We've got an integrator who fits out spraying aircraft for one farm at a time, mostly steep or wet ground where a tractor can't go. They want a battery multirotor crop sprayer with a steered camera, about 60 a year. It has to lift 16 kg of liquid and put out 4.8 litres a minute at 3 bar, over a strip at least 3 m wide from 1.5 m above the crop. Their chargers are for twelve-cell lithium packs, 44.4 V nominal. I want 7 minutes of hover at full load with a fifth of the charge left, and one person changing packs without tools.

It rides ready to fly in a trailer 2.3 m long, 2.0 m wide and 1.0 m high inside. Two people lift it out, so 30 kg at most with the pack in and no liquid. Their autopilot sets it down at 0.5 m/s on firm ground. If one motor quits, it should still come down under control. The camera must look straight down and 25 degrees above level, and swing 130 degrees to each side. Everything gets wet with farm chemicals and is hosed off, and the liquid side has to be drained and flushed between products. They'll change tips, sensors and wiring for each farm, so it must open with ordinary hand tools.

Aim for 9,000 euros to build and no more than 40,000 for tooling. We have our own machining, sheet metal, welding, printing and assembly, and the usual outside firms for plastics, castings, composites, heat treatment, electronics and finishing.

---

**What the liquid does to the weight**

My budget is 22.9 kg with the pack in and the tanks empty. Adding up the detailed pieces gives nearer 26 kg, so I size lift for 42 kg at take-off. That is 412 N.

The other cases are full thrust on one arm, a touch-down at 0.5 m/s with full tanks, and 5 bar in the spray lines.

**Six fixed rotors**

Four rotors of 950 mm would fit the trailer and hover on less power, because their discs have more area. But losing one of four leaves no balanced set. I choose six of 650 mm.

Each carries 412 / 6 = 69 N in hover and gives 130 N at 4,700 rpm, so full thrust is 1.9 times the weight. Neighbouring discs clear each other by at least 51 mm, and neighbours turn in opposite senses.

The discs cover 1,750 by 2,035 mm. That fits the trailer as it stands, so folding joints would only add six hinges, each carrying the arm's bending. The arms stay fixed.

On the longest arm, 130 N acts 624 mm outside the clamp: 81 N m. A 40 by 37 mm tube has a section modulus of 1,680 mm³, so it sees 48 MPa. In carbon the six tubes weigh 0.9 kg; in aluminium they would weigh 1.6 kg.

**Motors that live in spray**

Hover takes 2.4 N m at 3,400 rpm and full thrust 4.6 N m. The motor is rated at 3.8 and peaks at 5.5 N m, so the propeller can sit directly on the rotor without a gearbox. Two sealed 6901 bearings carry the shaft.

The speed controller is potted and screwed to the metal tongue that holds the motor. Eight 9 mm holes in the pod's cover let the bell draw air past its fins, and they drain the pod.

**A shallow box for a frame**

Two 1.5 mm plates stand 48 mm apart, with the six arm clamps and four rails between them. Carbon plates would be lighter. The 30 kg limit doesn't need them and the cost aim argues against them, so both are laser-cut aluminium. Each clamp is one milled block, drawn shut by two of its frame bolts. A dowel sets the arm's roll and length.

**Tanks that are also the feet**

Separate skids would add weight and more surfaces to wash. Instead, two polyethylene tanks stand on their heels, 612 mm apart over their outer faces. Each holds 8 litres up to a moulded line, with air above.

They are rotomoulded with 3 mm walls and the necks in one piece, so no weld lies in the landing path. Two tunnels through each waist take the rear carrier's pins.

The carriers are 14 by 1 mm tube. I estimate about 6 g at touch-down and 420 MPa in the rear carrier. Aluminium 6061 would yield, so they are 42CrMo4 steel.

**From tank to droplet**

Each side has a diaphragm pump, a valve with a flow meter, and a boom with eight tips. Eight tips at 0.3 l/min take 2.4 l/min; the pump gives 2.5. Its motor delivers 0.12 N m at 3,000 rpm, or 38 W, against 12 W of hydraulic power at 3 bar.

A boom across the tail would lay a more even line, but whoever changes the pack would stand against wet nozzles. I run the booms fore and aft, hung from the front and middle pods and clamped to a nylon bracket on each middle arm. They are 18 by 1 mm aluminium tube: 5 bar gives a hoop stress of 0.5 × 16 / 2 = 4 MPa. The end plugs unscrew for flushing.

**A pack that slides home**

The 22 Ah pack, 430 by 140 by 80 mm, goes in from the tail onto a floating socket. Two sprung latches drop in by themselves, and either one holds it.

Hover power at the shafts is 6 × 2.4 × 356 = 5.1 kW. At about 85% efficiency that is 6.0 kW, or 135 A. The socket is rated at 200 A, and at 500 A for peaks; full thrust draws about 390 A.

**The camera head**

One direct-drive motor design serves pan, roll and tilt, rated at 0.25 N m. The yoke and camera weigh about 1 kg. If their centre of mass stays within 10 mm of the roll axis, roll needs 0.1 N m. The camera alone needs 0.05 N m in tilt. Pan turns about a vertical axis and mainly overcomes inertia.

Looms run through the hollow shafts. A lug stops the pan at 153 degrees each way, so an unpowered head can't wind them up.

**Covers, wiring and where the tool money goes**

The body is two thermoformed ASA shells, split at arm height so that both draw off their moulds. Pods, domes and camera housings are sintered nylon, which needs no tools at 60 sets a year. Injection tools go only to the two propellers, whose thin twisted blades must repeat 360 times a year. Most of the metal pieces are machined, cut or bent aluminium.

Motor leads run inside the arms to a lacquered power board. Pumps plug into sealed sockets in the flank. Four screwed hatches reach the looms: one in each flank, one in the belly and one in the roof.

**Building and opening it**

Motors go onto the arms first. The arms are laid on the bottom plate and closed in by the top plate, which brings the avionics. Power board, nose sensors, shells and masts follow, then the camera head. The looms are plugged in through the hatches. Tanks, booms and hoses come next, then the propellers. The pack goes in last, or a motor could start under the fitter's hands. Three plugs under the roof hatch free the upper shell's wiring.

**Against the brief**

The model below still lacks the charging lead and the changes I ask for to tanks, rear bulkhead, battery socket, spray fittings and nose sensors; all hold up its release.

- Payload: met, 16 kg in two 8-litre fills. The tanks sit 155 mm ahead of the middle, so I estimate that the front rotors carry a fifth more than the mean, 83 of their 130 N.
- Flow: to be tested. The ratings give 4.8 l/min at 3 bar, but the pumps have only 4% in hand, and each nozzle's check valve takes about 0.7 bar on top.
- Strip: to be tested. The tips span 1.22 m and spray 80-degree cones: 1.22 + 2 × 1.5 × tan 40° = 3.7 m in still air. Evenness depends on the rotor wash.
- Hover: to be tested. 0.8 × 22 / 135 × 60 = 7.8 minutes.
- Chargers: met for cells and voltage, twelve at 44.4 V. The pack's contacts are sunk, so it needs a charging lead, which isn't in the model yet: it must fit them, close the pack's cut-off line and end in the plug of their chargers. No contact taps the cells, so the pack's maker must confirm that its own board balances them.
- Pack change: met, no tools and no loose parts. One hand lifts both latches, 28 mm apart and 36 N at most, and the other draws out the 6.1 kg pack.
- Trailer: met, 2,035 by 1,750 by 831 mm.
- Lift-out mass: met, 22.9 kg budgeted and about 26 kg by adding up the pieces.
- Landing: missed for want of margin. I estimate 17 MPa at the tank's tunnels, where polyethylene yields at about 20. At 1 m/s on hard ground, tank and carrier would reach yield. The walls round the tunnels must thicken until a landing at 0.5 m/s gives 20 / 1.5 = 13 MPa, which adds weight. How thick has to be worked out with the tanks in their new place, as a stiffer tank also stops the craft harder, and then drop-tested.
- One motor out: missed with full tanks if a front motor quits, otherwise to be tested. With the opposite rotor idled, four carry 103 N each on average, but the forward load brings one close to its 130 N. Their torques no longer cancel either, so the craft would turn as it comes down. The tanks must move aft, with the rear bulkhead opened round the pack, until the full craft balances midway between the front and rear rotors: the four then carry 103 N each and their torques cancel. That bulkhead's strength and the new stance have to be worked out, and the descent tested, as four rotors can keep the craft level but not hold its heading too.
- Camera: travel met, with 90 degrees down, 30 up and 150 each way. The view is partly missed: at the widest zoom, a boom crosses a level picture from about 10 degrees of pan, and from about 70 a tank hides part of it too, though later once the tanks move aft. A question for the buyer: is that acceptable, or must both booms and tanks be kept out of the picture?
- Washing and chemicals: to be tested. The nose vents, the louvres and two slots in the chin are open, and a hose's jet could pass straight through them to the power board. So a nylon hood stands behind each, open only downward or toward the flank. Against splashes the board still relies on its lacquer and the chin drains. Its cooling behind the hoods has to be tested. The gap round the pack, 2.5 mm on each side, is open too and leads to the battery socket, whose contacts need a seal. Samples of the ASA shells have to be soaked in the farms' chemicals.
- Draining and flushing: met for the tanks with the nose raised 10 degrees. On level ground about 0.3 litres stay in each tank. Each boom holds as much behind its check valves until the rear plug is out. How much water flushes the pumps and valves clean has to be measured.
- Hand tools: met for hatches and looms, which need only ordinary ones. The tips, nozzle nuts and boom plugs are smooth and round, so they need padded pliers until they get flats. Missed for the nose sensors, which are bonded in their window and are changed with it; screwed clips must hold them instead.
- Cost and tooling: not costed. Parts and assembly have to be priced against 9,000 euros, and the propeller, tank and shell tools against 40,000. Aluminium plates, sintered housings, formed shells and a single gimbal motor design serve them.

design.py (build123d, millimetres) builds the pieces and their assembly, and ends with product, the parts list, where each made piece names the folder of its shop programs. Its other words: bodies: what moves as one, the first standing still; joins: how the copies of a body hold; joints: a tree, each at 0 in the pose drawn; cables: drawn only; order: each copy with the way it comes from, and how far; show: about six seconds of the product at work; yearly: how many are made in a year; spec: the ratings, loads, sizes and flows of such a product; drives: what moves each axis; tools: tool points with their payload; balances: it walks, flies, swims or balances. Part 1 of 5:

FILE: design.py
"""Six-rotor crop-spraying drone. x to the right, y aft, z up; it stands on the heels of its tanks."""
import functools
import math
from collections import defaultdict, namedtuple

from build123d import *


Turned = namedtuple("Turned", "outside inside grooves axis", defaults=((), (), "Z"))  # corners (d, z[, radius]) with z rising; grooves (d, from, to)
Drill = namedtuple("Drill", "at along d depth tap sink", defaults=(0, None))  # tap: depth of thread, d being its size; sink: counterbore (d, depth)
Arm = namedtuple("Arm", "apex angle reach start sleeve")  # the right arm's line leaves x = 0 at y = apex; motor, tube and sleeve end are measured along it
Dome = namedtuple("Dome", "at d half socket_d socket_h neck")
Hatch = namedtuple("Hatch", "opening r cover screws")
PILOT = {2.2: 1.7, 2.9: 2.3, 3.5: 2.8}  # for tapping screws in nylon
PITCH = {2.5: 0.45, 3: 0.5, 4: 0.7, 5: 0.8, 6: 1, 8: 1.25, 10: 1, 12: 1.5, 14: 1}  # fine from M10
UP, DOWN, RIGHT, LEFT, AFT, FORE = (0, 0, 1), (0, 0, -1), (1, 0, 0), (-1, 0, 0), (0, 1, 0), (0, -1, 0)
SIDES = (1, -1)


def polar(r, angle):
    return r * math.cos(math.radians(angle)), r * math.sin(math.radians(angle))


def slope(angle):
    return math.tan(math.radians(angle))


# ---- arms and frame
ARM_Z = 455
ARMS = {"Front": Arm(-275, -45, 594, 36, 222), "Middle": Arm(0, 0, 550, 30, 160), "Rear": Arm(90, 55, 732, 46, 240)}
TUBE_D, TUBE_BORE, SLEEVE_D = 40, 37, 47
CLAMP_W, CLAMP_L, CLAMP_H, CLAMP_END, CLAMP_SIDE, CLAMP_SLIT, CLAMP_BORE = 58, 58, 24, 8, 2.5, 3, TUBE_D + 0.1  # one block, as 130 N of thrust bend the root with 80 N m
CLAMP_STATION, CLAMP_BOLTS = 33, [(i * 25, j * 24) for i in SIDES for j in SIDES]  # its middle, from the tube's inner end
CLAMP_EYE_D, DOWEL_D, DOWEL_L, DOWEL_X = 24, 4, 8, (CLAMP_END - CLAMP_L) / 2  # a dowel in the inner land sets the arm's roll and length, and keeps it in
PLATE_T, PLATE_HALF, PLATE_TAIL_HALF, PLATE_TAIL_Y = 1.5, 96, 91, 310
BOTTOM_NOSE_Y, TOP_NOSE_Y = -440, -420
BOTTOM_Z, TOP_Z = ARM_Z - CLAMP_H - PLATE_T, ARM_Z + CLAMP_H  # undersides of the two plates
DECK_Z = TOP_Z + PLATE_T
RAIL_X, RAIL_W, RAIL_WALL, RAIL_HOLE_D = 82, 12, 1.5, 24
RAILS = {"Front": ((-308, -40), (-280, -250, -206, -177, -130, -101, -72)), "Rear": ((32, 144), (104,))}  # the shear webs between the plates: ends, lightening holes
BULKHEAD_Y, BULKHEAD_T, BULKHEAD_HALF, BELLY_SCREW_X = (-302, -155), 10, 98, 62
RAIL_BOLT_Y, KNEE_Y, KNEE_Z, KNEE_T = (-48, 42, 134), -228, 375, 8  # a knee on each side takes the drag of a landing from the front bulkhead up to the rail
POST_X, POST_Y, POST_W, POST_SCREW_Z = 30, 303, 12, 442
STANDOFF_H = 50

# ---- fuselage
WALL = 1.5
HALF_W, NOSE_Y, TAPER_Y, TAIL_Y, TAIL_HALF = 107, -460, 100, 315, 97  # at the seam
SIDE_DRAFT, NOSE_DRAFT, TAIL_DRAFT, CORNER_R, ROOF_R, BELLY_R, SEAM = 6, 2, 4, 32, 30, 24, 0.3
ROOF_Z, BELLY_Z = DECK_Z + STANDOFF_H + WALL, 356.5
FLOOR_Z = BELLY_Z + WALL
KEEL_Z, KEEL_HALF, KEEL_Y, KEEL_RAMP, KEEL_R, KEEL_BLEND = 338.5, 78, (-60, 292), 57, 8, 4  # the pan under the battery; its front leans so many degrees
TAPER = math.degrees(math.atan2(HALF_W - TAIL_HALF, TAIL_Y - TAPER_Y))
ROOT_OPENING = {"Front": (-382, 90), "Middle": (0, 62), "Rear": (231, 100)}  # y, length
ROOT_OPENING_H, FLANGE_T, FLANGE_LAP, FLANGE_GAP, FLANK_SCREW = 62, 1.6, 2.5, 0.1, (3, 28)  # the screws stand so far ahead of the opening's back end, and off the seam
SEAL_WEB, SEAL_H, SEAL_T = 0.75, 8, 1  # a T strip, whose web the shells squeeze by a fifth
WINDOW_W, WINDOW_H, WINDOW_R, WINDOW_Z, WINDOW_Y = 126, 53, 12, 468, -458.5
STEREO_X, STEREO_D, LASER_D, LAMP_X, LAMP_Z, BEZEL_FOOT = 35, 31, 24, 52, 17, (56, -433)
PANEL_W, PANEL_H, PANEL_R, PANEL_Z, PANEL_T = 140, 51, 10, 411, 1.6  # it lies on the shell, not in it
PANEL_CUT_Y, PANEL_CUT_RUN, PANEL_CUT_D, PANEL_CUT_H = NOSE_Y - 11.5, 36, 100, 43  # the sawn opening behind it
VENT_X, VENT_PITCH, VENT_COUNT, VENT_SIZE, VENT_TRAP = -47, 6.8, 5, (3.4, 32), (35, 36, 17)  # the trap behind them is open below
SWITCH_AT, SWITCH_SIZE, PORT_AT, PORT_SIZE = (-4, 0), (38, 16), (45, 0), (30, 12)
STATUS_X, STATUS_Y, LAMP_BOARD_SCREWS, LAMP_BOARD_Z = (-9, 7, 36, 50), -15, (-19, 60), -7
STATUS_LAMPS, LAMP_SOCKET = ("Red", "White", "White", "Green"), (21, -21)
LEG_X = 1.27  # a lamp's two legs
LOUVRE_Y, LOUVRE_PITCH, LOUVRE_COUNT, LOUVRE_Z, LOUVRE_SIZE = -232, 14, 6, 393, (5, 22)
HATCH_AT, BELLY_HATCH_Y, ROOF_HATCH_Y, HATCH_T, HATCH_SEAL = (-75, 399), -228, 22, 1.5, (1.5, 1)  # the roof's foam, free and squeezed
HATCHES = {"Side": Hatch((96, 34), 15, (120, 41), [(s * 54, 0) for s in SIDES]),
           "Belly": Hatch((96, 104), 15, (128, 112), [(i * 57, j * 30) for i in SIDES for j in SIDES]),  # a hand reaches the sockets under the power board
           "Roof": Hatch((92, 196), 16, (116, 208), [(s * 52, y) for s in SIDES for y in (-64, 0, 64)])}  # and the roof's plugs on the deck
HARNESS_Y, HARNESS_Z, HARNESS_THREAD, HARNESS_PLUG = (46, 70), 408, (13, 1), (24, 22)  # the angled plug's reach and drop
FIN_Y, FIN_BASE, FIN_TOP, FIN_H, FIN_SCREW = -165, (82, 104), (68, 84), 86, 43
CHIN_DRAINS = [(s * 56, -424) for s in SIDES]
RADAR_Y, RADAR_SIZE, RADAR_SCREW = -119, (110, 44, 7), 42  # its beam passes behind the gimbal and between the tanks
CHIN_SLOT = (62, -372, 9, 76)  # x, y, width, length
HOOD_L, HOOD_OPEN, HOOD_SHUT, HOOD_H, HOOD_DEEP, HOOD_WALL = 86, -12.5, 14, 9, 7, 2.5  # one stands inside each row of louvres and each chin slot, and keeps a hose's jet off the power board

# ---- battery and electronics
BATTERY, BATTERY_Y, BATTERY_Z, BATTERY_PLAY = (140, 430, 80), 166, 342.8, 1.5  # 4.8 litres: two bricks of 6 cells and 22 Ah, 206 x 91 x 62, end to end beside the cut-off; the play is on each side and above
TRAY_T, TRAY_R, TRAY_HALF, TRAY_Y, TRAY_TABS, TRAY_TAB_W, TRAY_SCREW_X, TRAY_EDGE = 1.2, 1.5, BATTERY[0] / 2 + BATTERY_PLAY, (-12, 280), (96, 208), 30, RAIL_X, 88
BATTERY_TOP, RUNNER_X, RUNNER_W = BATTERY_Z + BATTERY[2], 62, 6
BAY_W, BAY_SILL_Y, BUFFER_X, BUFFER = BATTERY[0] + 5, 282, 27, (12, 10)  # the buffers are squeezed by 1, and keep the pack against its latches; they give 3 more before it meets the socket
LATCH_X, LATCH_Y, LATCH_Z, LATCH_PIN_D, LATCH_STROKE, LATCH_GRIP, LATCH_LEAD_Z = 14, 334, BATTERY_TOP + BATTERY_PLAY, 5, 8, 13, 23  # each of the two holds the pack alone; they drop in by themselves
LATCH_TAPS = [Drill((s * LATCH_X, LATCH_Y, LATCH_Z + LATCH_GRIP), DOWN, 10, LATCH_GRIP + 4, LATCH_GRIP + 2) for s in SIDES]
SOCKET_Y, SOCKET_SIZE, SOCKET_NOSE, SOCKET_SCREW = -75, (70, 34, 34), (36, 6), (14, -69)
CONTACT_Z, TERMINAL_Y, CABLE_LUG_T, CABLE_LUG_END = BOTTOM_Z - 24, -83, 1.6, 24
CONTACTS = [(s * 10, 0, 7, 14) for s in SIDES] + [(x, z, 1.5, 10) for x in (-3, 0, 3) for z in (-2, 2)]  # x, z, d, length: two poles, and six signal pins that meet last
BOARD_SIZE, BOARD_Y, BOARD_T, BOARD_LIFT = (144, 150), -165, 2, 8
BOARD_HOLES = [(i * 66, j * 69) for i in SIDES for j in SIDES]
MOTOR_SOCKETS = {"Front": (16, -60), "Middle": (16, 56), "Rear": (44, 56)}  # on the board, mirrored on the left
BATTERY_PADS, BATTERY_PAD_HOLE = [(-10, 30), (10, 30)], 7
PLUG_PITCH, PLUG_PIN_D = 7.2, 4.5  # XT60
SIGNAL_SOCKETS = {name: (x, y - math.copysign(13, y)) for name, (x, y) in MOTOR_SOCKETS.items()}
TOP_SOCKETS = {"Flight controller": (0, 11), "Inputs": (-54, 28), "Roof": (0, -32), "Vision computer": (-44, -60)}
BOTTOM_SOCKETS = {"Gimbal": (0, -68), "Radar": (-20, -30), "Switch": (0, -48), "Lamps": (20, -30), "Data": (42, -62), "Pack": (-30, 26), "Right pump": (42, -31), "Left pump": (-42, -31)}
AVIONICS = {"Flight controller": ((0, -12), (44, 84, 12)), "Satellite receiver": ((0, 80), (60, 44, 14)), "Vision computer": ((0, -364), (68, 44, 18))}

# ---- antennas
DOMES = {"Small": Dome((0, -402, 616), 112, 21, 52, 30, 20), "Large": Dome((50, 232, 797), 184, 34, 86, 32, 28)}
DOME_WALL, FERRULE_H = 1.3, {"Small": 8, "Large": 18}
SMALL_MAST_D, SMALL_FOOT_SCREW, MAST_D, MAST_FOOT_SCREW, MAST_FOOT_H, MAST_COLLAR_H, BEACON_X = 18, 16, 22, 28, 88, 24, 48
ROOF_SCREWS = [(s * SMALL_FOOT_SCREW, DOMES["Small"].at[1]) for s in SIDES]
MAST_FOOT_SCREWS = [(0, MAST_FOOT_SCREW), (0, -MAST_FOOT_SCREW), (-MAST_FOOT_SCREW, 0)]
ROOF_SCREWS += [(DOMES["Large"].at[0] + x, DOMES["Large"].at[1] + y) for x, y in MAST_FOOT_SCREWS] + [(-50, 260), (62, -56), (-62, -56)]
BEACON_SOCKET, DECK_SOCKET, COAX_SOCKETS = (16, 146), (-34, -44), {"Small": (-14, -17.5), "Large": (14, 17.5)}  # on the roof, on the top plate and on the satellite receiver

# ---- rotor: x outward along the arm, z from the arm's centre line
MOTOR_D, POD_TOP, POD_BOTTOM, POD_WALL, POD_MOUTH = 88, 25, -30, 2, 58
COLLAR_D, COLLAR_X, TUBE_END, TONGUE_X, TONGUE_Z, PIN_X = 44, -78, -42, (-36, 22), (9, 15), -58
MOTOR_SCREWS = [(i * 15, j * 10) for i in SIDES for j in SIDES]  # M4 on a circle of 36
COVER_SCREWS = [(0, 27), (0, -27)]
PROP_SCREWS = [polar(11, a) for a in (45, 135, 225, 315)]  # M3 on a circle of 22
COOLING_D, COOLING_HOLES = 15, [polar(32, 36 * k) for k in range(10)]
INLET_D, INLETS = 9, [polar(16, 45 * k) for k in range(8)]  # the bell draws air in here, over the speed controller and up through the stator; they drain the pod too
ESC_D, ESC_FLAT, ESC_Z, ESC_SCREW_Z, ESC_SCREWS = 49, 17, (-21, 3), -11, [(0, s * 13.5) for s in SIDES]
RIM_NOTCHES, BELL_VENTS, VENT_R, VENT_W, VENT_FLOOR = 16, 18, 29, 7, 59
STATOR_D, STATOR_Z, STATOR_H, SLOTS, POLES = 81, 32, 20, 24, 28
ROTOR_BEARINGS = (15, 45)  # 6901
BASE_TOP, HUB_Z, HUB_H, HUB_D = 27, 68, 14, 32
BASE_FOOT, BASE_WEB_Z = (38, 30, 4), 24  # the foot is milled down to its four screws and its bearing
SHAFT_SCALLOP_D, SHAFT_SCALLOPS = 12, [polar(14.5, 90 * k) for k in range(4)]  # between the propeller's screws
HANGER_D, HANGER_WALL, HANGER_R, LUG_X, HANGER_X, LUG_TOP, COVER_SOCKET = 15, 1, 38, 42.5, 74, 11, -17.5
COLLAR = Turned([(43, COLLAR_X), (COLLAR_D, COLLAR_X + 0.5), (COLLAR_D, TONGUE_X[1])],
                [(41, COLLAR_X), (TUBE_D + 0.1, COLLAR_X + 0.5), (TUBE_D + 0.1, TUBE_END), (0, TUBE_END), (0, TONGUE_X[1])], [(COLLAR_D - 0.6, -52, -51)], axis="X")
MOTOR_BASE = Turned([(45, TONGUE_Z[1]), (46, 15.5), (46, BASE_WEB_Z), (83.4, BASE_WEB_Z), (83.4, POD_TOP), (87, POD_TOP), (87, BASE_TOP), (35, BASE_TOP), (35, STATOR_Z), (31.96, STATOR_Z), (31.96, 52), (31, 52.5)],
                    [(24.6, TONGUE_Z[1]), (23.99, 15.3), (23.99, 51), (21, 51), (21, 52.5)])
BEARING_SPACER = Turned([(23.9, 21), (23.9, ROTOR_BEARINGS[1])], [(21.5, 21), (21.5, ROTOR_BEARINGS[1])])
MOTOR_SHAFT = Turned([(11, 11), (11.98, 11.5), (11.98, 51), (15, 51), (15, 57.5), (29, 57.5), (29, 61.5), (12.03, 61.5), (12.03, HUB_Z - 0.5), (11.8, HUB_Z), (11.8, 77.5), (10.8, 78)],
                     [(9, 11), (9, 78)], [(11.5, 13.9, ROTOR_BEARINGS[0])])
FLUX_RING = Turned([(MOTOR_D, 28), (MOTOR_D, 57)], [(86.4, 28), (86.4, STATOR_Z - 1), (85, STATOR_Z - 0.3), (85, 57)])
BELL = Turned([(84.4, 54), (84.94, 54.3), (84.94, 57), (MOTOR_D, 57), (MOTOR_D, 60), (82, 64), (HUB_D, 64), (HUB_D, HUB_Z)], [(82, 54), (82, 58), (77, 61.5), (12.6, 61.5), (12, 61.8), (12, HUB_Z)])
PROP_CAP = Turned([(31, HUB_Z + HUB_H), (HUB_D, 82.5), (HUB_D, 88, 4), (16, 89)])
POD_COVER = Turned([(60, POD_BOTTOM), (62, -29), (62, -26.5), (48, -26.5), (45, -25), (21, -25), (21, -15.5)],
                   [(44, POD_BOTTOM), (42, -27.5), (16.1, -27.5), (HANGER_D + 0.1, -27), (HANGER_D + 0.1, COVER_SOCKET), (0, COVER_SOCKET), (0, -15.5)])
LUG = Turned([(29, LUG_X), (30, 43), (30, 56), (35, 58), (35, 92, 4), (25, 92)], [(0, LUG_X), (0, 90), (24, 90), (24, 91.5), (25, 92)], axis="X")
POD = Turned([(62.5, POD_BOTTOM + 0.5), (MOTOR_D, -26, 15), (MOTOR_D, POD_TOP)],
             [(62.5, POD_BOTTOM + 0.5), (62.5, -26.5), (POD_MOUTH, -26.5), (POD_MOUTH, -24), (66, -24), (MOTOR_D - 2 * POD_WALL, -22, 8), (MOTOR_D - 2 * POD_WALL, POD_TOP)])
COLLAR_HOLES = [Drill((x, y, TONGUE_Z[1]), DOWN, 4.5, 8) for x, y in MOTOR_SCREWS] + [Drill((0, 0, TONGUE_Z[1]), DOWN, 20, 8)] + [Drill((x, y, TONGUE_Z[0]), UP, 3, 9, 7.5) for x, y in ESC_SCREWS]
CABLE_WAY = [Drill((TONGUE_X[0], 0, -5), LEFT, 25, 7)]  # an XT60 plug passes
PIN_WAYS = [(0, *polar(1, a)) for a in (-50, -130)]
COLLAR_PINS = [Drill((PIN_X, y * COLLAR_D / 2, z * COLLAR_D / 2), (0, -y, -z), 4.1, 6) for _, y, z in PIN_WAYS]  # blind rivets, which back up the bond
BASE_TAPS = [Drill((x, y, TONGUE_Z[1]), UP, 4, 15, 14) for x, y in MOTOR_SCREWS] + [Drill((x, y, BASE_WEB_Z), UP, 3, 6, 5) for x, y in COVER_SCREWS]
SHAFT_TAPS = [Drill((x, y, 61.5), DOWN, 3, 8, 7) for x, y in PROP_SCREWS]
BELL_HOLES = [Drill((x, y, HUB_Z), DOWN, 3.4, 8) for x, y in PROP_SCREWS]
PROP_CAP_HOLES = [Drill((x, y, 89), DOWN, 3.4, 9, 0, (6, 3.5)) for x, y in PROP_SCREWS]
COVER_HOLES = [Drill((x, y, POD_BOTTOM), UP, 3.4, 5, 0, (6, 2)) for x, y in COVER_SCREWS] + [Drill((x, y, -27.5), UP, INLET_D, 3) for x, y in INLETS]
LUG_HOLES = [Drill((LUG_X, 0, 0), RIGHT, 5, 16, 12), Drill((90, 0, 0), LEFT, 8, 14, 12)] + [Drill((LUG_X, *polar(9.5, 60 * k)), RIGHT, 7.5, 20) for k in range(6)]  # and six to lighten it
CLAMP_HOLES = {end: [Drill((x, y, end * CLAMP_H), (0, 0, -end), 3.4, CLAMP_H + 1) for x, y in CLAMP_BOLTS] for end in SIDES}
DOWEL_HOLE = Drill((DOWEL_X, 0, CLAMP_H), DOWN, DOWEL_D, DOWEL_L)

# ---- propeller: radius, chord, thickness, blade angle, how far the leading edge is ahead
PROP_D = 650  # 68 N and 2.4 N m at 3,400 rpm, which is a loaded hover; 130 N and 4.6 N m at 4,700
BLADE = [(8, 27, 4.4, 4, 13.5), (30, 31, 4.4, 14, 15.5), (52, 43, 4.4, 24, 20), (84, 64, 4.4, 28, 27), (130, 58, 4.2, 22.5, 24), (200, 46, 3.5, 16.5, 19), (270, 35, 2.8, 13.5, 14), (312, 28, 2.3, 12, 11), (PROP_D / 2, 12, 1.9, 12, 1)]
HUB_WEB, HUB_CORE = 3, [(8, -3.6, 0.8), (12.4, -6.6, 0.8), (14.4, 0, 8), (12.4, 6.6, 0.8), (8, 3.6, 0.8)]  # between the screws
ROOT_RIB_Y, ROOT_RIB_W, ROOT_RIB_X = 7.5, 2.8, (11, 60)  # two ribs carry each blade into the screws' bosses, as a solid shank would sink
PROP_ANGLES = {("Front", 1): 43, ("Front", -1): -28, ("Middle", 1): -72, ("Middle", -1): 15, ("Rear", 1): -20, ("Rear", -1): 5}

# ---- booms: each passes under its front hanger and its middle motor, so the pair spreads toward the tail
BOOM_D, BOOM_WALL, BOOM_Z, NOZZLE_PITCH, NOZZLES, BOOM_END, FOOT_RISE, FOOT_PAST = 18, 1, 224, 224, 8, 20, 36, 19
BOOM_HALF = NOZZLE_PITCH * (NOZZLES - 1) / 2
NOZZLE_Y = [k * NOZZLE_PITCH - BOOM_HALF for k in range(NOZZLES)]
LUG_AT = Vector(*polar(ARMS["Front"].reach + HANGER_X, ARMS["Front"].angle)) + Vector(0, ARMS["Front"].apex)
BOOM_WAY = Vector(ARMS["Middle"].reach, ARMS["Middle"].apex) - LUG_AT
BOOM_SKEW = math.degrees(math.atan2(BOOM_WAY.X, BOOM_WAY.Y))
MIDDLE_Y = NOZZLE_Y[1] + BOOM_WAY.length  # the middle motor's place along the boom
TRUSS_Y, TRUSS_T, TRUSS_SLEEVE, TRUSS_FOOT, TRUSS_SCREW = MIDDLE_Y - 30, 10, (-140, -80), (38, 22), 14
TRUSS_PIN = Drill((sum(TRUSS_SLEEVE) / 2, 0, COLLAR_D / 2), DOWN, 4.1, 6)  # a blind rivet sets the truss upright on its tube
HANGERS = {"Front": (ARM_Z + LUG_TOP, NOZZLE_PITCH), "Rear": (ARM_Z + COVER_SOCKET, NOZZLE_Y[-1] - MIDDLE_Y)}  # top, reach of the foot
BOOM_HOLES = [Drill((0, y, -BOOM_D / 2), UP, 5, 4) for y in NOZZLE_Y] + [Drill((-BOOM_D / 2, 0, 0), RIGHT, 5, 4)]
PLUG_D, BUSH_L = 14, 9  # the plugs come out to flush the boom; each screws into a bush that is welded on its end
BOOM_BUSH = Turned([(15.3, -BUSH_L - 3), (BOOM_D - 2 * BOOM_WALL - 0.1, -BUSH_L - 2.7), (BOOM_D - 2 * BOOM_WALL - 0.1, -BUSH_L), (BOOM_D, -BUSH_L), (BOOM_D, 0)],
                   [(PLUG_D - PITCH[PLUG_D], -BUSH_L - 3), (PLUG_D - PITCH[PLUG_D], -10), (PLUG_D, -10), (PLUG_D, 0)])
NOZZLE_BOSS = Turned([(12.8, -43), (14, -42.4), (14, -17), (15, -17), (16, -16.5), (16, -5)], [(8.1, -43), (8.1, -15), (12.5, -15), (12.5, -5)], [(11, -33, -17)])
NOZZLE_NUT = Turned([(17, -51), (20, -49.5), (20, -34.5), (18, -33.5)], [(11.3, -51), (11.3, -47), (13, -47), (13, -43.5), (14, -43.5), (14, -33.5)])
STEM_RIBS, STEM_RIB_PITCH, TIP_Z, TIP_THREAD, TIP_SHANK = 7, 4, -86.5, 5, 5
NOZZLE_STEM = Turned([(8, TIP_Z), (11, -53), (11, -47), (12.6, -47), (12.6, -44.5)], [(TIP_THREAD, TIP_Z), (TIP_THREAD, TIP_Z + 6.5), (4.2, TIP_Z + 6.5), (4.2, -44.5)],
                     [(7.4 + 0.35 * k, -82 + STEM_RIB_PITCH * k, -81 + STEM_RIB_PITCH * k) for k in range(STEM_RIBS)])
HOSE_TAIL = Turned([(6, -74), (7, -70), (7, -56), (11, -54), (11, -47), (12.6, -47), (12.6, -44.5)], [(4.5, -74), (4.5, -44.5)], [(6, -69, -66), (6, -63, -60)])  # for a hose of 9 x 6
BOOM_POST = Turned([(16, 5), (16, 15), (22, 18), (22, 50), (18, 52), (18, 68, 3), (10, 68)], [(12, 5), (12, FOOT_RISE), (0, FOOT_RISE), (0, 52), (10, 52), (10, 68)])
POST_HOLES = [Drill((0, -11, FOOT_RISE), AFT, HANGER_D + 0.1, 28), Drill((0, 0, 52), DOWN, 6, 13, 11)]
BOOM_PLUG = Turned([(PLUG_D - 1.4, -8), (PLUG_D, -7.3), (PLUG_D, 1), (19, 1), (19, 5), (17, 6)], [(9, -8), (9, 3), (0, 3), (0, 6)], [(PLUG_D - 1.6, -2, 0)])

# ---- tanks: x and y from the tank's middle. They are the undercarriage too, for a touch-down at 0.5 m/s
TANK_X, TANK_Y, TANK_W, TANK_TOP, TANK_WALL = 238, BULKHEAD_Y[1], 136, 262, 3
LOBE_Y, LOBE_L, LOBE_R, WAIST_W, WAIST_R, SHOULDER_R, HEEL_R = BULKHEAD_Y[1] - BULKHEAD_Y[0], 156, 30, 64, 10, 7, 24
TANK_END = LOBE_Y + LOBE_L / 2
MOUTH_D, CAP_D, CAP_Z, CAP_TOP, CAP_DECK, CAP_SCREW_Z, CAP_FLUTES, CAP_FLOOR = 96, 136, 277, 311, 297, 304, 20, 296
NECK_TOP, NECK_R, SKIRT_Z, SKIRT_ANGLE, SKIRT_R = 292, 4, 267, 35, 6  # each neck is moulded with the tank, and flares into its shoulders
GROOVE_DEPTH, GROOVE_W, GROOVE_FLANK, GROOVE_R, GROOVE_TOP, GROOVE_END = 5, 30, 30, 4, 251, 170  # the strap's bed, which is also the front wall's rib
TUNNEL_D, TUNNEL_CORE, TUNNEL_R = 16, 15.5, 6  # two tunnels, moulded and then drilled to size, tie the walls of the waist together and hold the pins of the rear carrier
SNOUT_D, SNOUT_Z, SNOUT_END, SNOUT_R, DRAIN_D = 21, 15, TANK_END + 8, 3, 14  # at the foot of the rear wall
DRAIN_THREAD, DRAIN_GRIP, DRAIN_BOSS_L = (21, 1.814), 9, 11  # G1/2
TICKS, TICK_L, TICK_SIZE = (49, 92, 135, 179), (16, 16, 16, 40), (3, 0.7)  # 2, 4, 6 and the rated 8 litres, read through the rear wall
SUCTION_D, SUCTION_WALL, SUCTION_KNEE, SUCTION_R, SUCTION_FOOT = 8, 1, 225, 60, (33, -195, 5.8)  # it ends in the front heel, where the liquid gathers in forward flight
LEVEL_AT = (WAIST_W / 2, -30, 62)
THREAD_CORE, THREAD_PITCH, THREAD_Z, THREAD_HALF_TURNS = 120, 5, 278.8, 3  # moulded, so it starts alike on every tank; hanger caps are cross-drilled tight on a master neck, and stop in line
THREAD_FLANK, THREAD_RIB, THREAD_GROOVE, THREAD_SHIFT = 15, (124, 1.4, 0.7), (124.6, 1.9), 0.2  # diameter and width of the neck's rounded crest and of the cap's root; the gasket pushes the play to the upper flank
CAP = Turned([(CAP_D - 2, CAP_Z), (CAP_D, CAP_Z + 1), (CAP_D, CAP_TOP, 2), (128, CAP_TOP)], [(125.4, CAP_Z), (120.6, CAP_Z + 1.6), (120.6, 293.6), (0, 293.6), (0, CAP_TOP)])
CAP_RELIEF = (125, 287.8, 293.6)
CARRIER_D, CARRIER_WALL, CARRIER_R, CARRIER_X, CARRIER_TOP, BRACKET_SCREW_Z = 14, 1, 22, 111, 423, (402, 415)
BLOCK_Z, BLOCK_H, BLOCK_L, BLOCK_OUT, DROP_X, BLOCK_SCREW_Y, BLOCK_SCREW_Z, EYE_Y = 182, 32, 54, 71, 60, 18, -8, 18
INSERT_T, INSERT_D = 1.5, 11
TANK_PIN = Turned([(TUNNEL_D - 1.5, -WAIST_W), (TUNNEL_D - 0.1, 0.7 - WAIST_W), (TUNNEL_D - 0.1, 0), (33, 0), (33, INSERT_T - 0.3), (32.4, INSERT_T)], grooves=[(12, 16 - WAIST_W, -15)])
PIN_TAPS = [Drill((0, 0, -WAIST_W), UP, 6, 14.5, 12), Drill((0, 0, INSERT_T), DOWN, 5, 12, 9.5)]  # for the carrier's block, and for the valve
CARRIERS = {"Front": (370, TANK_X, CAP_DECK), "Rear": (350, TANK_X - DROP_X, BLOCK_Z - 10)}  # height of the run, x and z of the lower end
BRACKET = (BULKHEAD_HALF, 122, 24, 394, 427)  # from x, to x, width, from z, to z
STRAP_W, STRAP_T, STRAP_SCREWS, STRAP_END, STRAP_JOG = 24, 2, (235, 73), 180, 272
PUMP_D, PUMP_TOP, PUMP_PORT_Z, PUMP_SCREW_Y, PIPE_D, PIPE_WALL = 66, 346, 306, 44, 12, 0.6
EYE_W, EYE_H, EYE_BASE, EYE_PIN, EYE_FACE, EYE_T = 16, 26, 4, 19.5, 7.5, 7  # an angle that swivels on its screw until that is tightened
BRACE_D, BRACE_WALL, BRACE_END, BRACE_FLAT = 14, 1, 8, 20
BELLY_WASHER, EYE_WASHER = (18, 6.4, 1.6), (12, 6.4, 1.6)  # the second lies in the shell's hole, so that the upper eye is tightened on metal
EYE_HOLES = [Drill((0, -EYE_FACE - EYE_T, EYE_PIN), AFT, 5, EYE_T + 3.5, EYE_T + 2), Drill((0, 0, 0), UP, 6.6, EYE_BASE + 1)]
BRACE_TOP = Vector(BELLY_SCREW_X, BULKHEAD_Y[0], FLOOR_Z - EYE_WASHER[2] - EYE_PIN)
BRACE_FOOT = Vector(TANK_X - DROP_X, TANK_Y - EYE_Y, BLOCK_Z + BLOCK_H / 2 + EYE_PIN)
BRACE_L = (BRACE_TOP - BRACE_FOOT).length
BRACE_HOLES = [Drill((0, -BRACE_WALL, z), AFT, 5.5, 6) for z in (0, BRACE_L)] + [Drill((0, BRACE_D / 2, z), FORE, 2, 3) for z in (34, BRACE_L - 34)]  # and two drains
TUNNELS = [(j * BLOCK_SCREW_Y, BLOCK_Z + BLOCK_SCREW_Z) for j in SIDES]
TOP_SEATS = [((0, j * PUMP_SCREW_Y, TANK_TOP), UP) for j in SIDES]
STRAP_SEATS = [((0, GROOVE_DEPTH - TANK_END, z), FORE) for z in STRAP_SCREWS]
TANK_HOLES = [Drill(at, tuple(-v for v in way), INSERT_D, 8) for at, way in (*TOP_SEATS, *STRAP_SEATS, (LEVEL_AT, RIGHT))]
TANK_HOLES += [Drill((0, 0, TANK_TOP), DOWN, 16, 8), Drill((0, SNOUT_END, SNOUT_Z), FORE, DRAIN_D, 6)] + [Drill((WAIST_W / 2, y, z), LEFT, TUNNEL_D, WAIST_W + 2) for y, z in TUNNELS]
CAP_BORE = [Drill((0, 0, CAP_TOP), DOWN, CARRIER_D + 0.2, CAP_TOP - CAP_DECK)]  # takes the carrier
CAP_VENT, BREATHER_L = [Drill((0, 0, CAP_TOP), DOWN, 12, 24, 21)], 18  # takes the breather
CAP_PIN_Y = 40
CAP_HOLES = [Drill((0, -CAP_D / 2, CAP_SCREW_Z), AFT, 6, 20, 16), Drill((0, CAP_D / 2, CAP_SCREW_Z), FORE, 5.5, CAP_D / 2, 0, (9, CAP_D / 2 - CAP_PIN_Y)), Drill((0, 0, CAP_SCREW_Z), FORE, 5, 26, 22)]
BRACKET_HOLES = [Drill((BRACKET[1], 0, z), LEFT, 5.5, 27) for z in BRACKET_SCREW_Z]
BRACKET_BORE = [Drill((CARRIER_X, 0, BRACKET[3]), UP, CARRIER_D + 0.1, CARRIER_TOP - BRACKET[3])]
BLOCK_BORE = [Drill((DROP_X, 0, BLOCK_H / 2), DOWN, CARRIER_D + 0.1, BLOCK_H / 2 + 10)]
BLOCK_HOLES = [Drill((BLOCK_OUT, j * BLOCK_SCREW_Y, BLOCK_SCREW_Z), LEFT, d, depth) for j in SIDES for d, depth in ((11, 23), (6.6, 41))]
BLOCK_HOLES += [Drill((BLOCK_OUT, 0, 0), LEFT, 5.5, BLOCK_OUT - DROP_X), Drill((DROP_X, 0, 0), LEFT, 5, 20, 17)]
BLOCK_TAPS = [Drill((DROP_X, j * EYE_Y, BLOCK_H / 2), DOWN, 6, 16, 13.5) for j in SIDES]
BULKHEAD_TAPS = [Drill((s * RAIL_X, 0, BOTTOM_Z), DOWN, 3, 12.5, 10.5) for s in SIDES] + [Drill((s * BELLY_SCREW_X, 0, FLOOR_Z), UP, 6, 15, 12.5) for s in SIDES]
BULKHEAD_TAPS += [Drill((s * BULKHEAD_HALF, 0, z), (-s, 0, 0), 5, 10.5, 8) for s in SIDES for z in BRACKET_SCREW_Z]
BULKHEAD_HOLES = [Drill((s * RAIL_X, -BULKHEAD_T / 2, KNEE_Z), AFT, 4.5, BULKHEAD_T + 2) for s in SIDES]
KNEE_FOOT = BULKHEAD_Y[0] + BULKHEAD_T / 2
KNEE_TAPS = [Drill((0, KNEE_FOOT, KNEE_Z), AFT, 4, 10, 8), Drill((0, KNEE_Y, BOTTOM_Z), DOWN, 3, 12.5, 10.5)]
RAIL_HOLES = {name: [Drill((0, y, end * CLAMP_H), (0, 0, -end), 3.4, 4) for end in SIDES for y in (*BULKHEAD_Y, KNEE_Y, *RAIL_BOLT_Y) if front < y < back]
              + [Drill((RAIL_W / 2, y, 0), LEFT, RAIL_HOLE_D, RAIL_W + 9) for y in light] for name, ((front, back), light) in RAILS.items()}
RAIL_HOLES["Rear"] += [Drill((0, TRAY_TABS[0], -CLAMP_H), UP, 7, 5)]  # room for the tray's nut
TAIL_POST_TAPS = [Drill((0, 0, s * CLAMP_H), (0, 0, -s), 3, 7.5, 6) for s in SIDES] + [Drill((0, POST_W / 2, POST_SCREW_Z - ARM_Z), FORE, 4, POST_W + 4, POST_W + 2)]

# ---- gimbal: from where its three axes cross
GIMBAL = Vector(0, -385, 212)
DAMPER_XY, DAMPER_H, SPACER_H = 40, 15, 60
GIMBAL_PLATE_Z = BOTTOM_Z - DAMPER_H - SPACER_H - GIMBAL.Z
PAN_Z, ROLL_Y, TILT_X = 103, 91, 49.5  # noses of the three motors
BASE_D, HEAD_D, HEAD_Z, PAN_ARM_W, PILOT_Z, PILOT_Y, PILOT_D = 90, 84, 76, 46, 90, -45, 20
HEAD_TOP, PAN_RANGE, PAN_OVERRUN = PAN_Z + 1.5, 150, 3
PAN_LUG_R, PAN_LUG, PAN_LUG_ARC, PAN_LUG_PLAY = 36.5, (7, 4), 20, 1  # it runs in a channel under the base, whose ends keep an unpowered head from twisting its looms off
BASE_FLOOR, BASE_DRAIN = 6, (5, 3)  # a slot at the back, level with the floor
YOKE_H, YOKE_INNER_Y, SKIN = 40, 66, 1.8
LID_PLAY, LID_LEDGE, PORT_R, LOOM_PORT, LOOM_BORE = 0.25, 2, 32.8, (12, 5), 10.5  # each link has a lid, and ports and bores that pass a loom's plug of 9 x 4.2
ARM_LID_W, ARM_LID_Y, ARM_LID_Z, ARM_LID_SCREWS = 28, -24, 34, [(s * 10.5, y) for s in SIDES for y in (34, 68)]  # under the pan arm and down the front of its leg
YOKE_LID_Y, YOKE_LID_Z, YOKE_LID_SCREWS = 31, 15, [(s * x, y) for s in SIDES for x, y in ((30, 83), (65.5, 50))]  # the yoke's top
CAMERA_H, CAMERA_Y, CAMERA_SPLIT, CAMERA_R, BARREL_D, BARREL_Y = 100, (-42, 36), 22, 14, 86, -96
CAMERA_SCREWS = [(i * 41, j * 34) for i in SIDES for j in SIDES]
BARREL_COLLAR, BARREL_SCREW_Y, BARREL_WAYS = (90, 4), BARREL_Y + 5, [(x, 0, z) for x, z in (polar(1, 60 * k) for k in range(6))]
ZOOM_SIZE, ZOOM_Y, ZOOM_SCREW_Y = (50, 52), (-70, -36, 32), (-22, 8)  # set well back, to balance the barrel
# one motor serves all three axes; z runs from its nose to its back
CAN_D, CAN_L, CAN_SEAT, NECK_D, DRUM_D, DRUM_Z, STUB_D, STUB_L, STUB_SCREW_Z, CAN_SCREW_Z, STACK_Z = 54, 34.5, 5, 60, 73, (24, 62), 16, 10, -5.5, 31, 12.5
CAN_BEARINGS = (1, 27)  # 6803; the outer rings are bonded while a wave washer preloads the pair
CAN_WAYS = [(*polar(1, a), 0) for a in (60, -60)]
DRIVER_SCREWS = [polar(19, a) for a in (120, -120)]
GIMBAL_CAN = Turned([(31, 0), (32, 0.5), (32, CAN_SEAT), (53, CAN_SEAT), (CAN_D, 5.5), (CAN_D, CAN_L)],
                    [(23, 0), (23, CAN_BEARINGS[0]), (26.04, CAN_BEARINGS[0]), (26.04, 7), (27, 7.5), (48, 7.5), (48, STACK_Z), (50.05, STACK_Z), (50.05, 34), (51, CAN_L)])
GIMBAL_SHAFT = Turned([(15, -STUB_L), (STUB_D - 0.02, -9.5), (STUB_D - 0.02, 0), (17.01, 0.5), (17.01, 6), (19.5, 6), (19.5, 8.5), (28, 8.5), (28, 10.5), (25.97, 10.5), (25.97, 22), (25, 22.5), (19.5, 22.5), (19.5, CAN_BEARINGS[1]), (17.01, CAN_BEARINGS[1]), (17.01, 38.5), (16, 39)],
                      [(LOOM_BORE, -STUB_L), (LOOM_BORE, 0), (13, 0), (13, 39)])
BEARING_SHIELD = Turned([(49.4, CAN_BEARINGS[1]), (50, 27.3), (50, CAN_L)], [(26.6, CAN_BEARINGS[1]), (26.04, 27.3), (26.04, 33), (22.6, 33), (22.6, CAN_L)])
CAN_HOLES = [Drill((x * CAN_D / 2, y * CAN_D / 2, CAN_SCREW_Z), (-x, -y, 0), 3.4, 4) for x, y, _ in CAN_WAYS]
SHIELD_TAPS = [Drill((x * 25, y * 25, CAN_SCREW_Z), (-x, -y, 0), 3, 8, 6.5) for x, y, _ in CAN_WAYS] + [Drill((x, y, CAN_L), DOWN, 2.5, 10, 9) for x, y in DRIVER_SCREWS]
SHIELD_HOLE_R, SHIELD_HOLE_D = 19, 8
SHIELD_HOLES = [Drill((*polar(SHIELD_HOLE_R, a), CAN_L), DOWN, SHIELD_HOLE_D, 11) for a in (-18, 18, 90, -90, 160, -160)]
STUB_FLAT, STUB_FLAT_W, SEAT_D = 7.25, 5, 25  # the flat is a notch, so that the set screw also keeps the link on
GIMBAL_HUB = Turned([(SEAT_D - 1, -STUB_L), (SEAT_D, -9.5), (SEAT_D, -1)], [(STUB_D, -STUB_L), (STUB_D, -1.4), (STUB_D + 0.8, -1)])
HUB_TAP = [Drill((SEAT_D / 2, 0, STUB_SCREW_Z), LEFT, 4, 9, 7)]
LENS_RING = Turned([(81, -9), (82, -8.5), (82, 0), (BARREL_D, 0), (BARREL_D, 10), (82, 12)], [(78, -9), (78, 3), (62, 3), (62, -0.5), (52, -0.5), (52, 1), (58.2, 1), (58.2, 5), (66, 5), (66, 7), (76, 9), (76, 12)])
MAST_TOP = {size: d.at[2] - d.half - d.socket_h - FERRULE_H[size] for size, d in DOMES.items()}
FERRULES = {size: Turned([(bore - 1, -12), (bore - 0.15, -11.5), (bore - 0.15, 0), (DOMES[size].neck, 0), (DOMES[size].neck, FERRULE_H[size]), (14.9, FERRULE_H[size]), (14.9, FERRULE_H[size] + 13.5), (14, FERRULE_H[size] + 14)],
                         [(8, -12), (8, FERRULE_H[size] + 14)]) for size, bore in (("Small", 14), ("Large", MAST_D - 3))}
SMALL_MAST = Turned([(42, 0), (42, 2.5), (41, 3), (SMALL_MAST_D, 3), (SMALL_MAST_D, MAST_TOP["Small"] - ROOF_Z)], [(14, 0), (14, MAST_TOP["Small"] - ROOF_Z)])
SMALL_MAST_HOLES = [Drill((s * SMALL_FOOT_SCREW, 0, 3), DOWN, 3.4, 5) for s in SIDES]


# ================================================================ features
CUT = Mode.SUBTRACT
ON_BED = (Align.CENTER, Align.CENTER, Align.MIN)


def outline(corners, plane=Plane.XY):
    """A sketch from corners (u, v) or (u, v, radius)."""
    corners = [c for c, after in zip(corners, [*corners[1:], corners[0]]) if math.dist(c[:2], after[:2]) > 1e-6]
    if sum(a[0] * b[1] - b[0] * a[1] for a, b in zip(corners, [*corners[1:], corners[0]])) < 0:
        corners.reverse()
    with BuildSketch(plane) as sketch:
        Polygon(*[c[:2] for c in corners], align=None)
        for u, v, radius in (c for c in corners if len(c) > 2 and c[2]):
            fillet(sketch.vertices().sort_by_distance((u, v, 0))[0], radius)
    return sketch.sketch


def oblong(u, v, w, h, r=0):
    """Corners of a rounded rectangle about (u, v)."""
    return [(u + i * w / 2, v + j * h / 2, r) for i, j in ((-1, -1), (1, -1), (1, 1), (-1, 1))]


def both_sides(half):
    return [*half, *((-c[0], *c[1:]) for c in reversed(half))]


def prism(corners, plane, start, end, mode=Mode.ADD):
    extrude(outline(corners, plane.offset(min(start, end))), amount=abs(end - start), dir=plane.z_dir, mode=mode)


def rod(at, along, d, length, mode=Mode.ADD):
    with Locations(Plane(at, z_dir=along)):
        Cylinder(d / 2, length, align=ON_BED, mode=mode)


def ring(at, along, d, bore, length):
    rod(at, along, d, length)
    rod(at, along, bore, length, CUT)


def spin(shape, mode=Mode.ADD):
    """Revolves a turned section, and cuts its grooves."""
    inside = shape.inside or [(0, shape.outside[0][1]), (0, shape.outside[-1][1])]
    axis, plane = (Axis.Z, Plane.XZ) if shape.axis == "Z" else (Axis.X, Plane.YX)
    revolve(outline([(d / 2, *rest) for d, *rest in [*shape.outside, *inside[::-1]]], plane), axis, mode=mode)
    rim = max(c[0] for c in shape.outside) / 2 + 1
    for d, low, high in shape.grooves:
        revolve(outline([(d / 2, low), (rim, low), (rim, high), (d / 2, high)], plane), axis, mode=CUT)


def drill(holes):
    """Plain, counterbored and tapped holes; a thread stands at its major diameter."""
    for hole in holes:
        rod(hole.at, hole.along, hole.d - PITCH[hole.d] if hole.tap else hole.d, hole.depth, CUT)
        if hole.tap:
            rod(hole.at, hole.along, hole.d, hole.tap, CUT)
        if hole.sink:
            rod(hole.at, hole.along, *hole.sink, CUT)


def turned(shape, holes=()):
    with BuildPart() as piece:
        spin(shape)
        drill(holes)
    return piece.part


def bent_tube(points, d, wall, radius, holes=()):
    with BuildPart() as tube:
        with BuildLine() as path:
            FilletPolyline(*points, radius=radius)
        with BuildSketch(Plane(points[0], z_dir=Vector(points[1]) - Vector(points[0]))):
            Circle(d / 2)
            Circle(d / 2 - wall, mode=CUT)
        sweep(path=path.line)
        drill(holes)
    return tube.part


SIDE_VIEW, FRONT_VIEW = Plane.YZ, Plane.XZ  # a prism runs along +x on the first, along -y on the second


def arm_line(name, side=1):
    """x outward along that arm, from the fuselage's middle plane."""
    arm = ARMS[name]
    return Location((0, arm.apex, ARM_Z), (0, 0, arm.angle if side > 0 else 180 - arm.angle))


def motor_place(name, side=1):
    return arm_line(name, side) * Pos(ARMS[name].reach, 0, 0)


def boom_place(side=1):
    """y aft along the boom, from its middle."""
    return Location((side * LUG_AT.X, LUG_AT.Y, BOOM_Z), (0, 0, -side * BOOM_SKEW)) * Pos(0, -NOZZLE_Y[1], 0)


def point(place, at=(0, 0, 0)):
    return tuple((place * Pos(*at)).position)


def way(place, along):
    return tuple(round(v, 6) for v in Vector(point(place, along)) - place.position)


def facing(at, along, x=None):
    """The place whose z points along that way."""
    return Plane(at, x_dir=x, z_dir=along).location


# ================================================================ frame
def clamp_place(name, side):
    return arm_line(name, side) * Pos(ARMS[name].start + CLAMP_STATION, 0, 0)


def clamp_bolts():
    return [point(clamp_place(name, side), (x, y, 0))[:2] for name in ARMS for side in SIDES for x, y in CLAMP_BOLTS]


DAMPERS = [(i * DAMPER_XY, GIMBAL.Y + j * DAMPER_XY) for i in SIDES for j in SIDES]
TRAY_SCREWS = [(s * TRAY_SCREW_X, y) for s in SIDES for y in TRAY_TABS]
SOCKET_SCREWS = [(s * SOCKET_SCREW[0], SOCKET_SCREW[1]) for s in SIDES]
THROUGH_BOLTS = clamp_bolts() + [(s * RAIL_X, y) for s in SIDES for y in RAIL_BOLT_Y]  # from above, into nuts pressed in the bottom plate
BULKHEAD_BOLTS, POSTS = [(s * RAIL_X, y) for s in SIDES for y in (*BULKHEAD_Y, KNEE_Y)], [(s * POST_X, POST_Y) for s in SIDES]


def plate_plan(top):
    """Outline, windows and round holes (x, y, d) of the top or the bottom plate."""
    if top:
        rim = both_sides([(26, TOP_NOSE_Y, 8), (40, -380, 20), (PLATE_HALF, -332, 20), (PLATE_HALF, TAPER_Y, 60), (PLATE_TAIL_HALF, 170, 20), (62, 206, 20), (60, 268, 20), (40, PLATE_TAIL_Y, 6)])
    else:
        rim = both_sides([(68, BOTTOM_NOSE_Y, 6), (PLATE_HALF, -372, 20), (PLATE_HALF, TAPER_Y, 60), (PLATE_TAIL_HALF, 226, 12), (40, PLATE_TAIL_Y, 6)])
    windows = [oblong(-15, 246, 44, 92, 14) if top else oblong(0, 244, 64, 96, 20), oblong(0, 127, 28, 26, 10)]
    holes = [(x, y, 3.4) for x, y in BULKHEAD_BOLTS + POSTS] + [(x, y, 3.4 if top else 4.2) for x, y in THROUGH_BOLTS]
    holes += [(*point(clamp_place(name, side))[:2], 32 if name == "Front" and not top else 42) for name in ARMS for side in SIDES]
    if top:
        windows += [oblong(0, BOARD_Y, BOARD_SIZE[0] + 4, BOARD_SIZE[1] + 26, 10)]  # the power board lifts out through it
        windows += [oblong(0, -274, 40, 28, 10), *(oblong(s * 55, 72, 38, 68, 12) for s in SIDES), oblong(0, 80, 40, 26, 10), oblong(39, -52, 28, 28, 10)]
        holes += [(x, y, 3.4) for x, y in ROOF_SCREWS] + [(0, DOMES["Small"].at[1], 12), (*DECK_SOCKET, HARNESS_THREAD[0] + 0.2)]
    else:
        windows += [oblong(0, -168, 108, 148, 20), oblong(0, GIMBAL.Y, 58, 84, 14), oblong(0, 72, 132, 72, 16), oblong(0, -270, 44, 32, 10)]  # whole from rail to rail over the battery socket, which stops the pack
        holes += [(x, y, 4.5) for x, y in DAMPERS] + [(x, y, 4.2) for x, y in TRAY_SCREWS] + [(x, y, 3.4) for x, y in SOCKET_SCREWS + [(s * BEZEL_FOOT[0], BEZEL_FOOT[1]) for s in SIDES]]
        holes += [(x, BOARD_Y + y, 3.4) for x, y in BOARD_HOLES]
    return rim, windows, holes


def frame_plate(top):
    rim, windows, holes = plate_plan(top)
    with BuildPart() as plate:
        prism(rim, Plane.XY, 0, PLATE_T)
        for window in windows:
            prism(window, Plane.XY, 0, PLATE_T, CUT)
        for d in {h[2] for h in holes}:
            with Locations(*[(x, y, PLATE_T) for x, y, size in holes if size == d]):
                Hole(d / 2)
    return plate.part


def make_top_plate():
    return frame_plate(True)


def make_bottom_plate():
    return frame_plate(False)


CLAMP_OUTLINE, CLAMP_WINDOW = oblong(0, 0, CLAMP_L, CLAMP_W, 1.5), oblong(0, 0, CLAMP_L - 2 * CLAMP_END, CLAMP_W - 2 * CLAMP_SIDE, 6.5)

def make_arm_clamp():
    with BuildPart() as clamp:
        prism(CLAMP_OUTLINE, Plane.XY, -CLAMP_H, CLAMP_H)
        prism(CLAMP_WINDOW, Plane.XY, -CLAMP_H, CLAMP_H, CUT)
        rod((-CLAMP_L, 0, 0), RIGHT, CLAMP_BORE, 2 * CLAMP_L, CUT)
        prism(oblong(CLAMP_W / 2, 0, CLAMP_W, CLAMP_SLIT), SIDE_VIEW, -CLAMP_L, CLAMP_L, CUT)
        rod((0, -CLAMP_W, 0), AFT, CLAMP_EYE_D, 2 * CLAMP_W, CUT)
        drill([*CLAMP_HOLES[1], *CLAMP_HOLES[-1], DOWEL_HOLE])
    return clamp.part


def side_rail(name):
    front, back = RAILS[name][0]
    with BuildPart() as rail:
        prism(oblong(0, 0, RAIL_W, 2 * CLAMP_H), FRONT_VIEW, -front, -back)
        prism(oblong(0, 0, RAIL_W - 2 * RAIL_WALL, 2 * (CLAMP_H - RAIL_WALL)), FRONT_VIEW, -front, -back, CUT)
        drill(RAIL_HOLES[name])
    return rail.part


def make_front_rail():
    return side_rail("Front")


def make_rear_rail():
    return side_rail("Rear")


BULKHEAD_OUTLINE = both_sides([(72, FLOOR_Z, 3), (92, 378, 10), (BULKHEAD_HALF, BRACKET[3] - 1), (BULKHEAD_HALF, BOTTOM_Z, 2)])
BULKHEAD_WINDOWS = [[(s * 3, 364, 6), (s * 55, 364, 6), (s * 55, 378, 6), (s * 82, 382, 6), (s * 82, 412, 6), (s * 72, 423, 6), (s * 3, 423, 6)] for s in SIDES]


def make_bulkhead():
    with BuildPart() as bulkhead:
        prism(BULKHEAD_OUTLINE, FRONT_VIEW, -BULKHEAD_T / 2, BULKHEAD_T / 2)
        for window in BULKHEAD_WINDOWS:
            prism(window, FRONT_VIEW, -BULKHEAD_T, BULKHEAD_T, CUT)
        drill(BULKHEAD_TAPS + BULKHEAD_HOLES)
    return bulkhead.part


KNEE_OUTLINE = [(KNEE_FOOT, KNEE_Z - 5), (KNEE_FOOT + 12, KNEE_Z - 5, 3), (KNEE_Y + 4, BOTTOM_Z - 13, 3), (KNEE_Y + 4, BOTTOM_Z), (KNEE_Y - 5, BOTTOM_Z), (KNEE_Y - 5, BOTTOM_Z - 12, 5), (KNEE_FOOT + 14, KNEE_Z + 5, 5), (KNEE_FOOT, KNEE_Z + 5)]


def make_knee():
    with BuildPart() as knee:
        prism(KNEE_OUTLINE, SIDE_VIEW, -KNEE_T / 2, KNEE_T / 2)
        drill(KNEE_TAPS)
    return knee.part


def make_tail_post():
    with BuildPart() as post:
        Box(POST_W, POST_W, 2 * CLAMP_H)
        drill(TAIL_POST_TAPS)
    return post.part


TRAY_FLOOR_WINDOWS = [oblong(0, (TRAY_Y[0] + TRAY_Y[1]) / 2 + k * 94, 110, 80, 12) for k in (-1, 0, 1)]
TRAY_LIP, TRAY_RELIEF_R = 16, 6


def make_battery_tray():
    low, out, big = BATTERY_Z - TRAY_T, TRAY_HALF + TRAY_T, TRAY_R + TRAY_T
    section = both_sides([(out, low, big), (out, BOTTOM_Z - TRAY_T, TRAY_R), (TRAY_EDGE, BOTTOM_Z - TRAY_T), (TRAY_EDGE, BOTTOM_Z), (TRAY_HALF, BOTTOM_Z, big), (TRAY_HALF, BATTERY_Z, TRAY_R)])
    with BuildPart() as tray:
        prism(section, FRONT_VIEW, -TRAY_Y[0], -TRAY_Y[1])
        edges = [TRAY_Y[0] - 20, *(y + s * TRAY_TAB_W / 2 for y in TRAY_TABS for s in (-1, 1)), TRAY_Y[1] + 20]
        for start, end in zip(edges[::2], edges[1::2]):  # the walls are four straps
            prism(oblong((start + end) / 2, low + TRAY_LIP + 50, end - start, 100, TRAY_RELIEF_R), SIDE_VIEW, -100, 100, CUT)
        for window in TRAY_FLOOR_WINDOWS:
            prism(window, Plane.XY, low, BATTERY_Z, CUT)
        drill([Drill((x, y, BOTTOM_Z), DOWN, 3.4, 2) for x, y in TRAY_SCREWS])
    return tray.part


# ================================================================ fuselage
def hull_plan(rise, inset):
    """The fuselage's outline so far above or below the seam."""
    flank, nose, tail = (rise * slope(a) + inset / math.cos(math.radians(a)) for a in (SIDE_DRAFT, NOSE_DRAFT, TAIL_DRAFT))
    return both_sides([(HALF_W - flank, NOSE_Y + nose, CORNER_R - inset), (HALF_W - flank, TAPER_Y, 900), (TAIL_HALF - flank + tail * slope(TAPER), TAIL_Y - tail, CORNER_R - inset)])


def keel(inset):
    """The pan under the battery, up into the belly."""
    def plan(rise):
        side, ramp, back = (rise * slope(a) - inset / math.cos(math.radians(a)) for a in (SIDE_DRAFT, KEEL_RAMP, TAIL_DRAFT))
        return outline(both_sides([(KEEL_HALF + side, KEEL_Y[0] - ramp), (KEEL_HALF + side, KEEL_Y[1] + back)]), Plane.XY.offset(KEEL_Z + rise))

    with BuildPart() as pan:
        loft([plan(inset), plan(44)], ruled=True)
        fillet(pan.edges().filter_by(lambda e: e.center().Z < KEEL_Z + 40), KEEL_R - inset)
    return pan.part


@functools.cache
def hull(side, inset=0.0, past=0.0):
    """The solid upper (1) or lower (-1) half of the fuselage, made smaller all round by inset, and running on past the seam."""
    crown = (ROOF_Z if side > 0 else BELLY_Z) - side * inset
    with BuildPart() as body:
        loft([outline(hull_plan(side * (z - ARM_Z), inset), Plane.XY.offset(z)) for z in (ARM_Z - side * (past + 6), crown)], ruled=True)
        fillet(body.faces().sort_by(Axis.Z)[-1 if side > 0 else 0].edges(), (ROOF_R if side > 0 else BELLY_R) - inset)
        if side < 0:
            add(keel(inset))
            fillet(body.edges(Select.NEW), KEEL_BLEND + inset)
        split(bisect_by=Plane.XY.offset(ARM_Z + side * (SEAM - past)), keep=Keep.TOP if side > 0 else Keep.BOTTOM)
    return body.part


def shell_openings(side):
    """What is trimmed out of a formed half, by the way that its wall looks: outlines in the two other axes."""
    roots = [oblong(y, ARM_Z, length, ROOT_OPENING_H, 28) for y, length in ROOT_OPENING.values()]
    window = oblong(0, WINDOW_Z, WINDOW_W + 0.6, WINDOW_H + 0.6, WINDOW_R + 0.3)
    hatch = lambda name, *at: oblong(*at, *HATCHES[name].opening, HATCHES[name].r)
    if side > 0:
        return {RIGHT: roots, LEFT: roots, FORE: [window], UP: [hatch("Roof", 0, ROOF_HATCH_Y)]}
    flank = roots + [oblong(y, (BRACKET[3] + BRACKET[4]) / 2, BRACKET[2] + 2, BRACKET[4] - BRACKET[3] + 2, 2.4) for y in BULKHEAD_Y] + [hatch("Side", *HATCH_AT)]
    flank += [oblong(LOUVRE_Y + (k - (LOUVRE_COUNT - 1) / 2) * LOUVRE_PITCH, LOUVRE_Z, *LOUVRE_SIZE, 2.4) for k in range(LOUVRE_COUNT)]
    return {RIGHT: flank, LEFT: flank, FORE: [window], DOWN: [oblong(0, GIMBAL.Y, 56, 56, 27), hatch("Belly", 0, BELLY_HATCH_Y), *(oblong(s * CHIN_SLOT[0], *CHIN_SLOT[1:], 4) for s in SIDES)]}


BAY_OPENING = oblong(0, BAY_SILL_Y + 26, BAY_W, 52, 8.5)  # seen from below


def flank_place(y):
    """On the right flank at the seam: x along it aft, y up, z outward."""
    lean = TAPER if y > TAPER_Y else 0
    return Location((HALF_W - (y - TAPER_Y) * slope(lean), y, ARM_Z), (0, 0, lean)) * SIDE_VIEW.location


def lower_flank(side, y, z):
    """On the lower shell's drafted side, z outward."""
    return facing((side * (HALF_W - (ARM_Z - z) * slope(SIDE_DRAFT)), y, z), (side, 0, -slope(SIDE_DRAFT)), AFT)


HARNESS_PLACES = [lower_flank(1, y, HARNESS_Z) for y in HARNESS_Y]
HATCH_PLACES = {"Side": [lower_flank(s, *HATCH_AT) for s in SIDES], "Belly": [facing((0, BELLY_HATCH_Y, BELLY_Z), DOWN, RIGHT)], "Roof": [Pos(0, ROOF_HATCH_Y, ROOF_Z)]}


def hatch_seats(*names):
    """On the shell, under each screw of these hatches, z outward."""
    return [at * Pos(x, y, 0) for name in names for at in HATCH_PLACES[name] for x, y in HATCHES[name].screws]


def flank_screw(name, side, hand=1):
    """Where a screw goes through the upper (1) or lower (-1) shell into a root socket, and the way into the wall."""
    (y, length), rise = ROOT_OPENING[name], FLANK_SCREW[1]
    at = flank_place(y) * Pos(length / 2 - FLANK_SCREW[0], side * rise, -rise * slope(SIDE_DRAFT)) * Rot(-side * SIDE_DRAFT, 0, 0)
    return [(hand * x, y, z) for x, y, z in (point(at), way(at, DOWN))]


def shell_holes(side):
    flanks = [Drill(*flank_screw(name, side, hand), 2.4, 4) for name in ROOT_OPENING for hand in SIDES]
    flanks += [Drill(point(at), way(at, DOWN), 3.4, 4) for at in hatch_seats(*(["Roof"] if side > 0 else ["Side", "Belly"]))]
    if side > 0:
        places = [(x, y, 3.4) for x, y in ROOF_SCREWS + [(0, FIN_Y + s * FIN_SCREW) for s in SIDES]] + [(*dome.at[:2], 10) for dome in DOMES.values()] + [(0, FIN_Y - 30, 10), (*BEACON_SOCKET, HARNESS_THREAD[0] + 0.2)]
        return [Drill((x, y, ROOF_Z), DOWN, d, 6) for x, y, d in places] + flanks
    places = [(s * BELLY_SCREW_X, y, d) for s in SIDES for y, d in zip(BULKHEAD_Y, (EYE_WASHER[0] + 0.5, 6.6))] + [(x, y, 12) for x, y in DAMPERS] + [(x, y, 5) for x, y in CHIN_DRAINS]
    places += [(s * RADAR_SCREW, RADAR_Y, 3.4) for s in SIDES] + [(0, RADAR_Y, 10)]
    return [Drill((x, y, BELLY_Z), UP, d, 6) for x, y, d in places] + flanks + [Drill(point(at), way(at, DOWN), HARNESS_THREAD[0] + 0.2, 8) for at in HARNESS_PLACES]
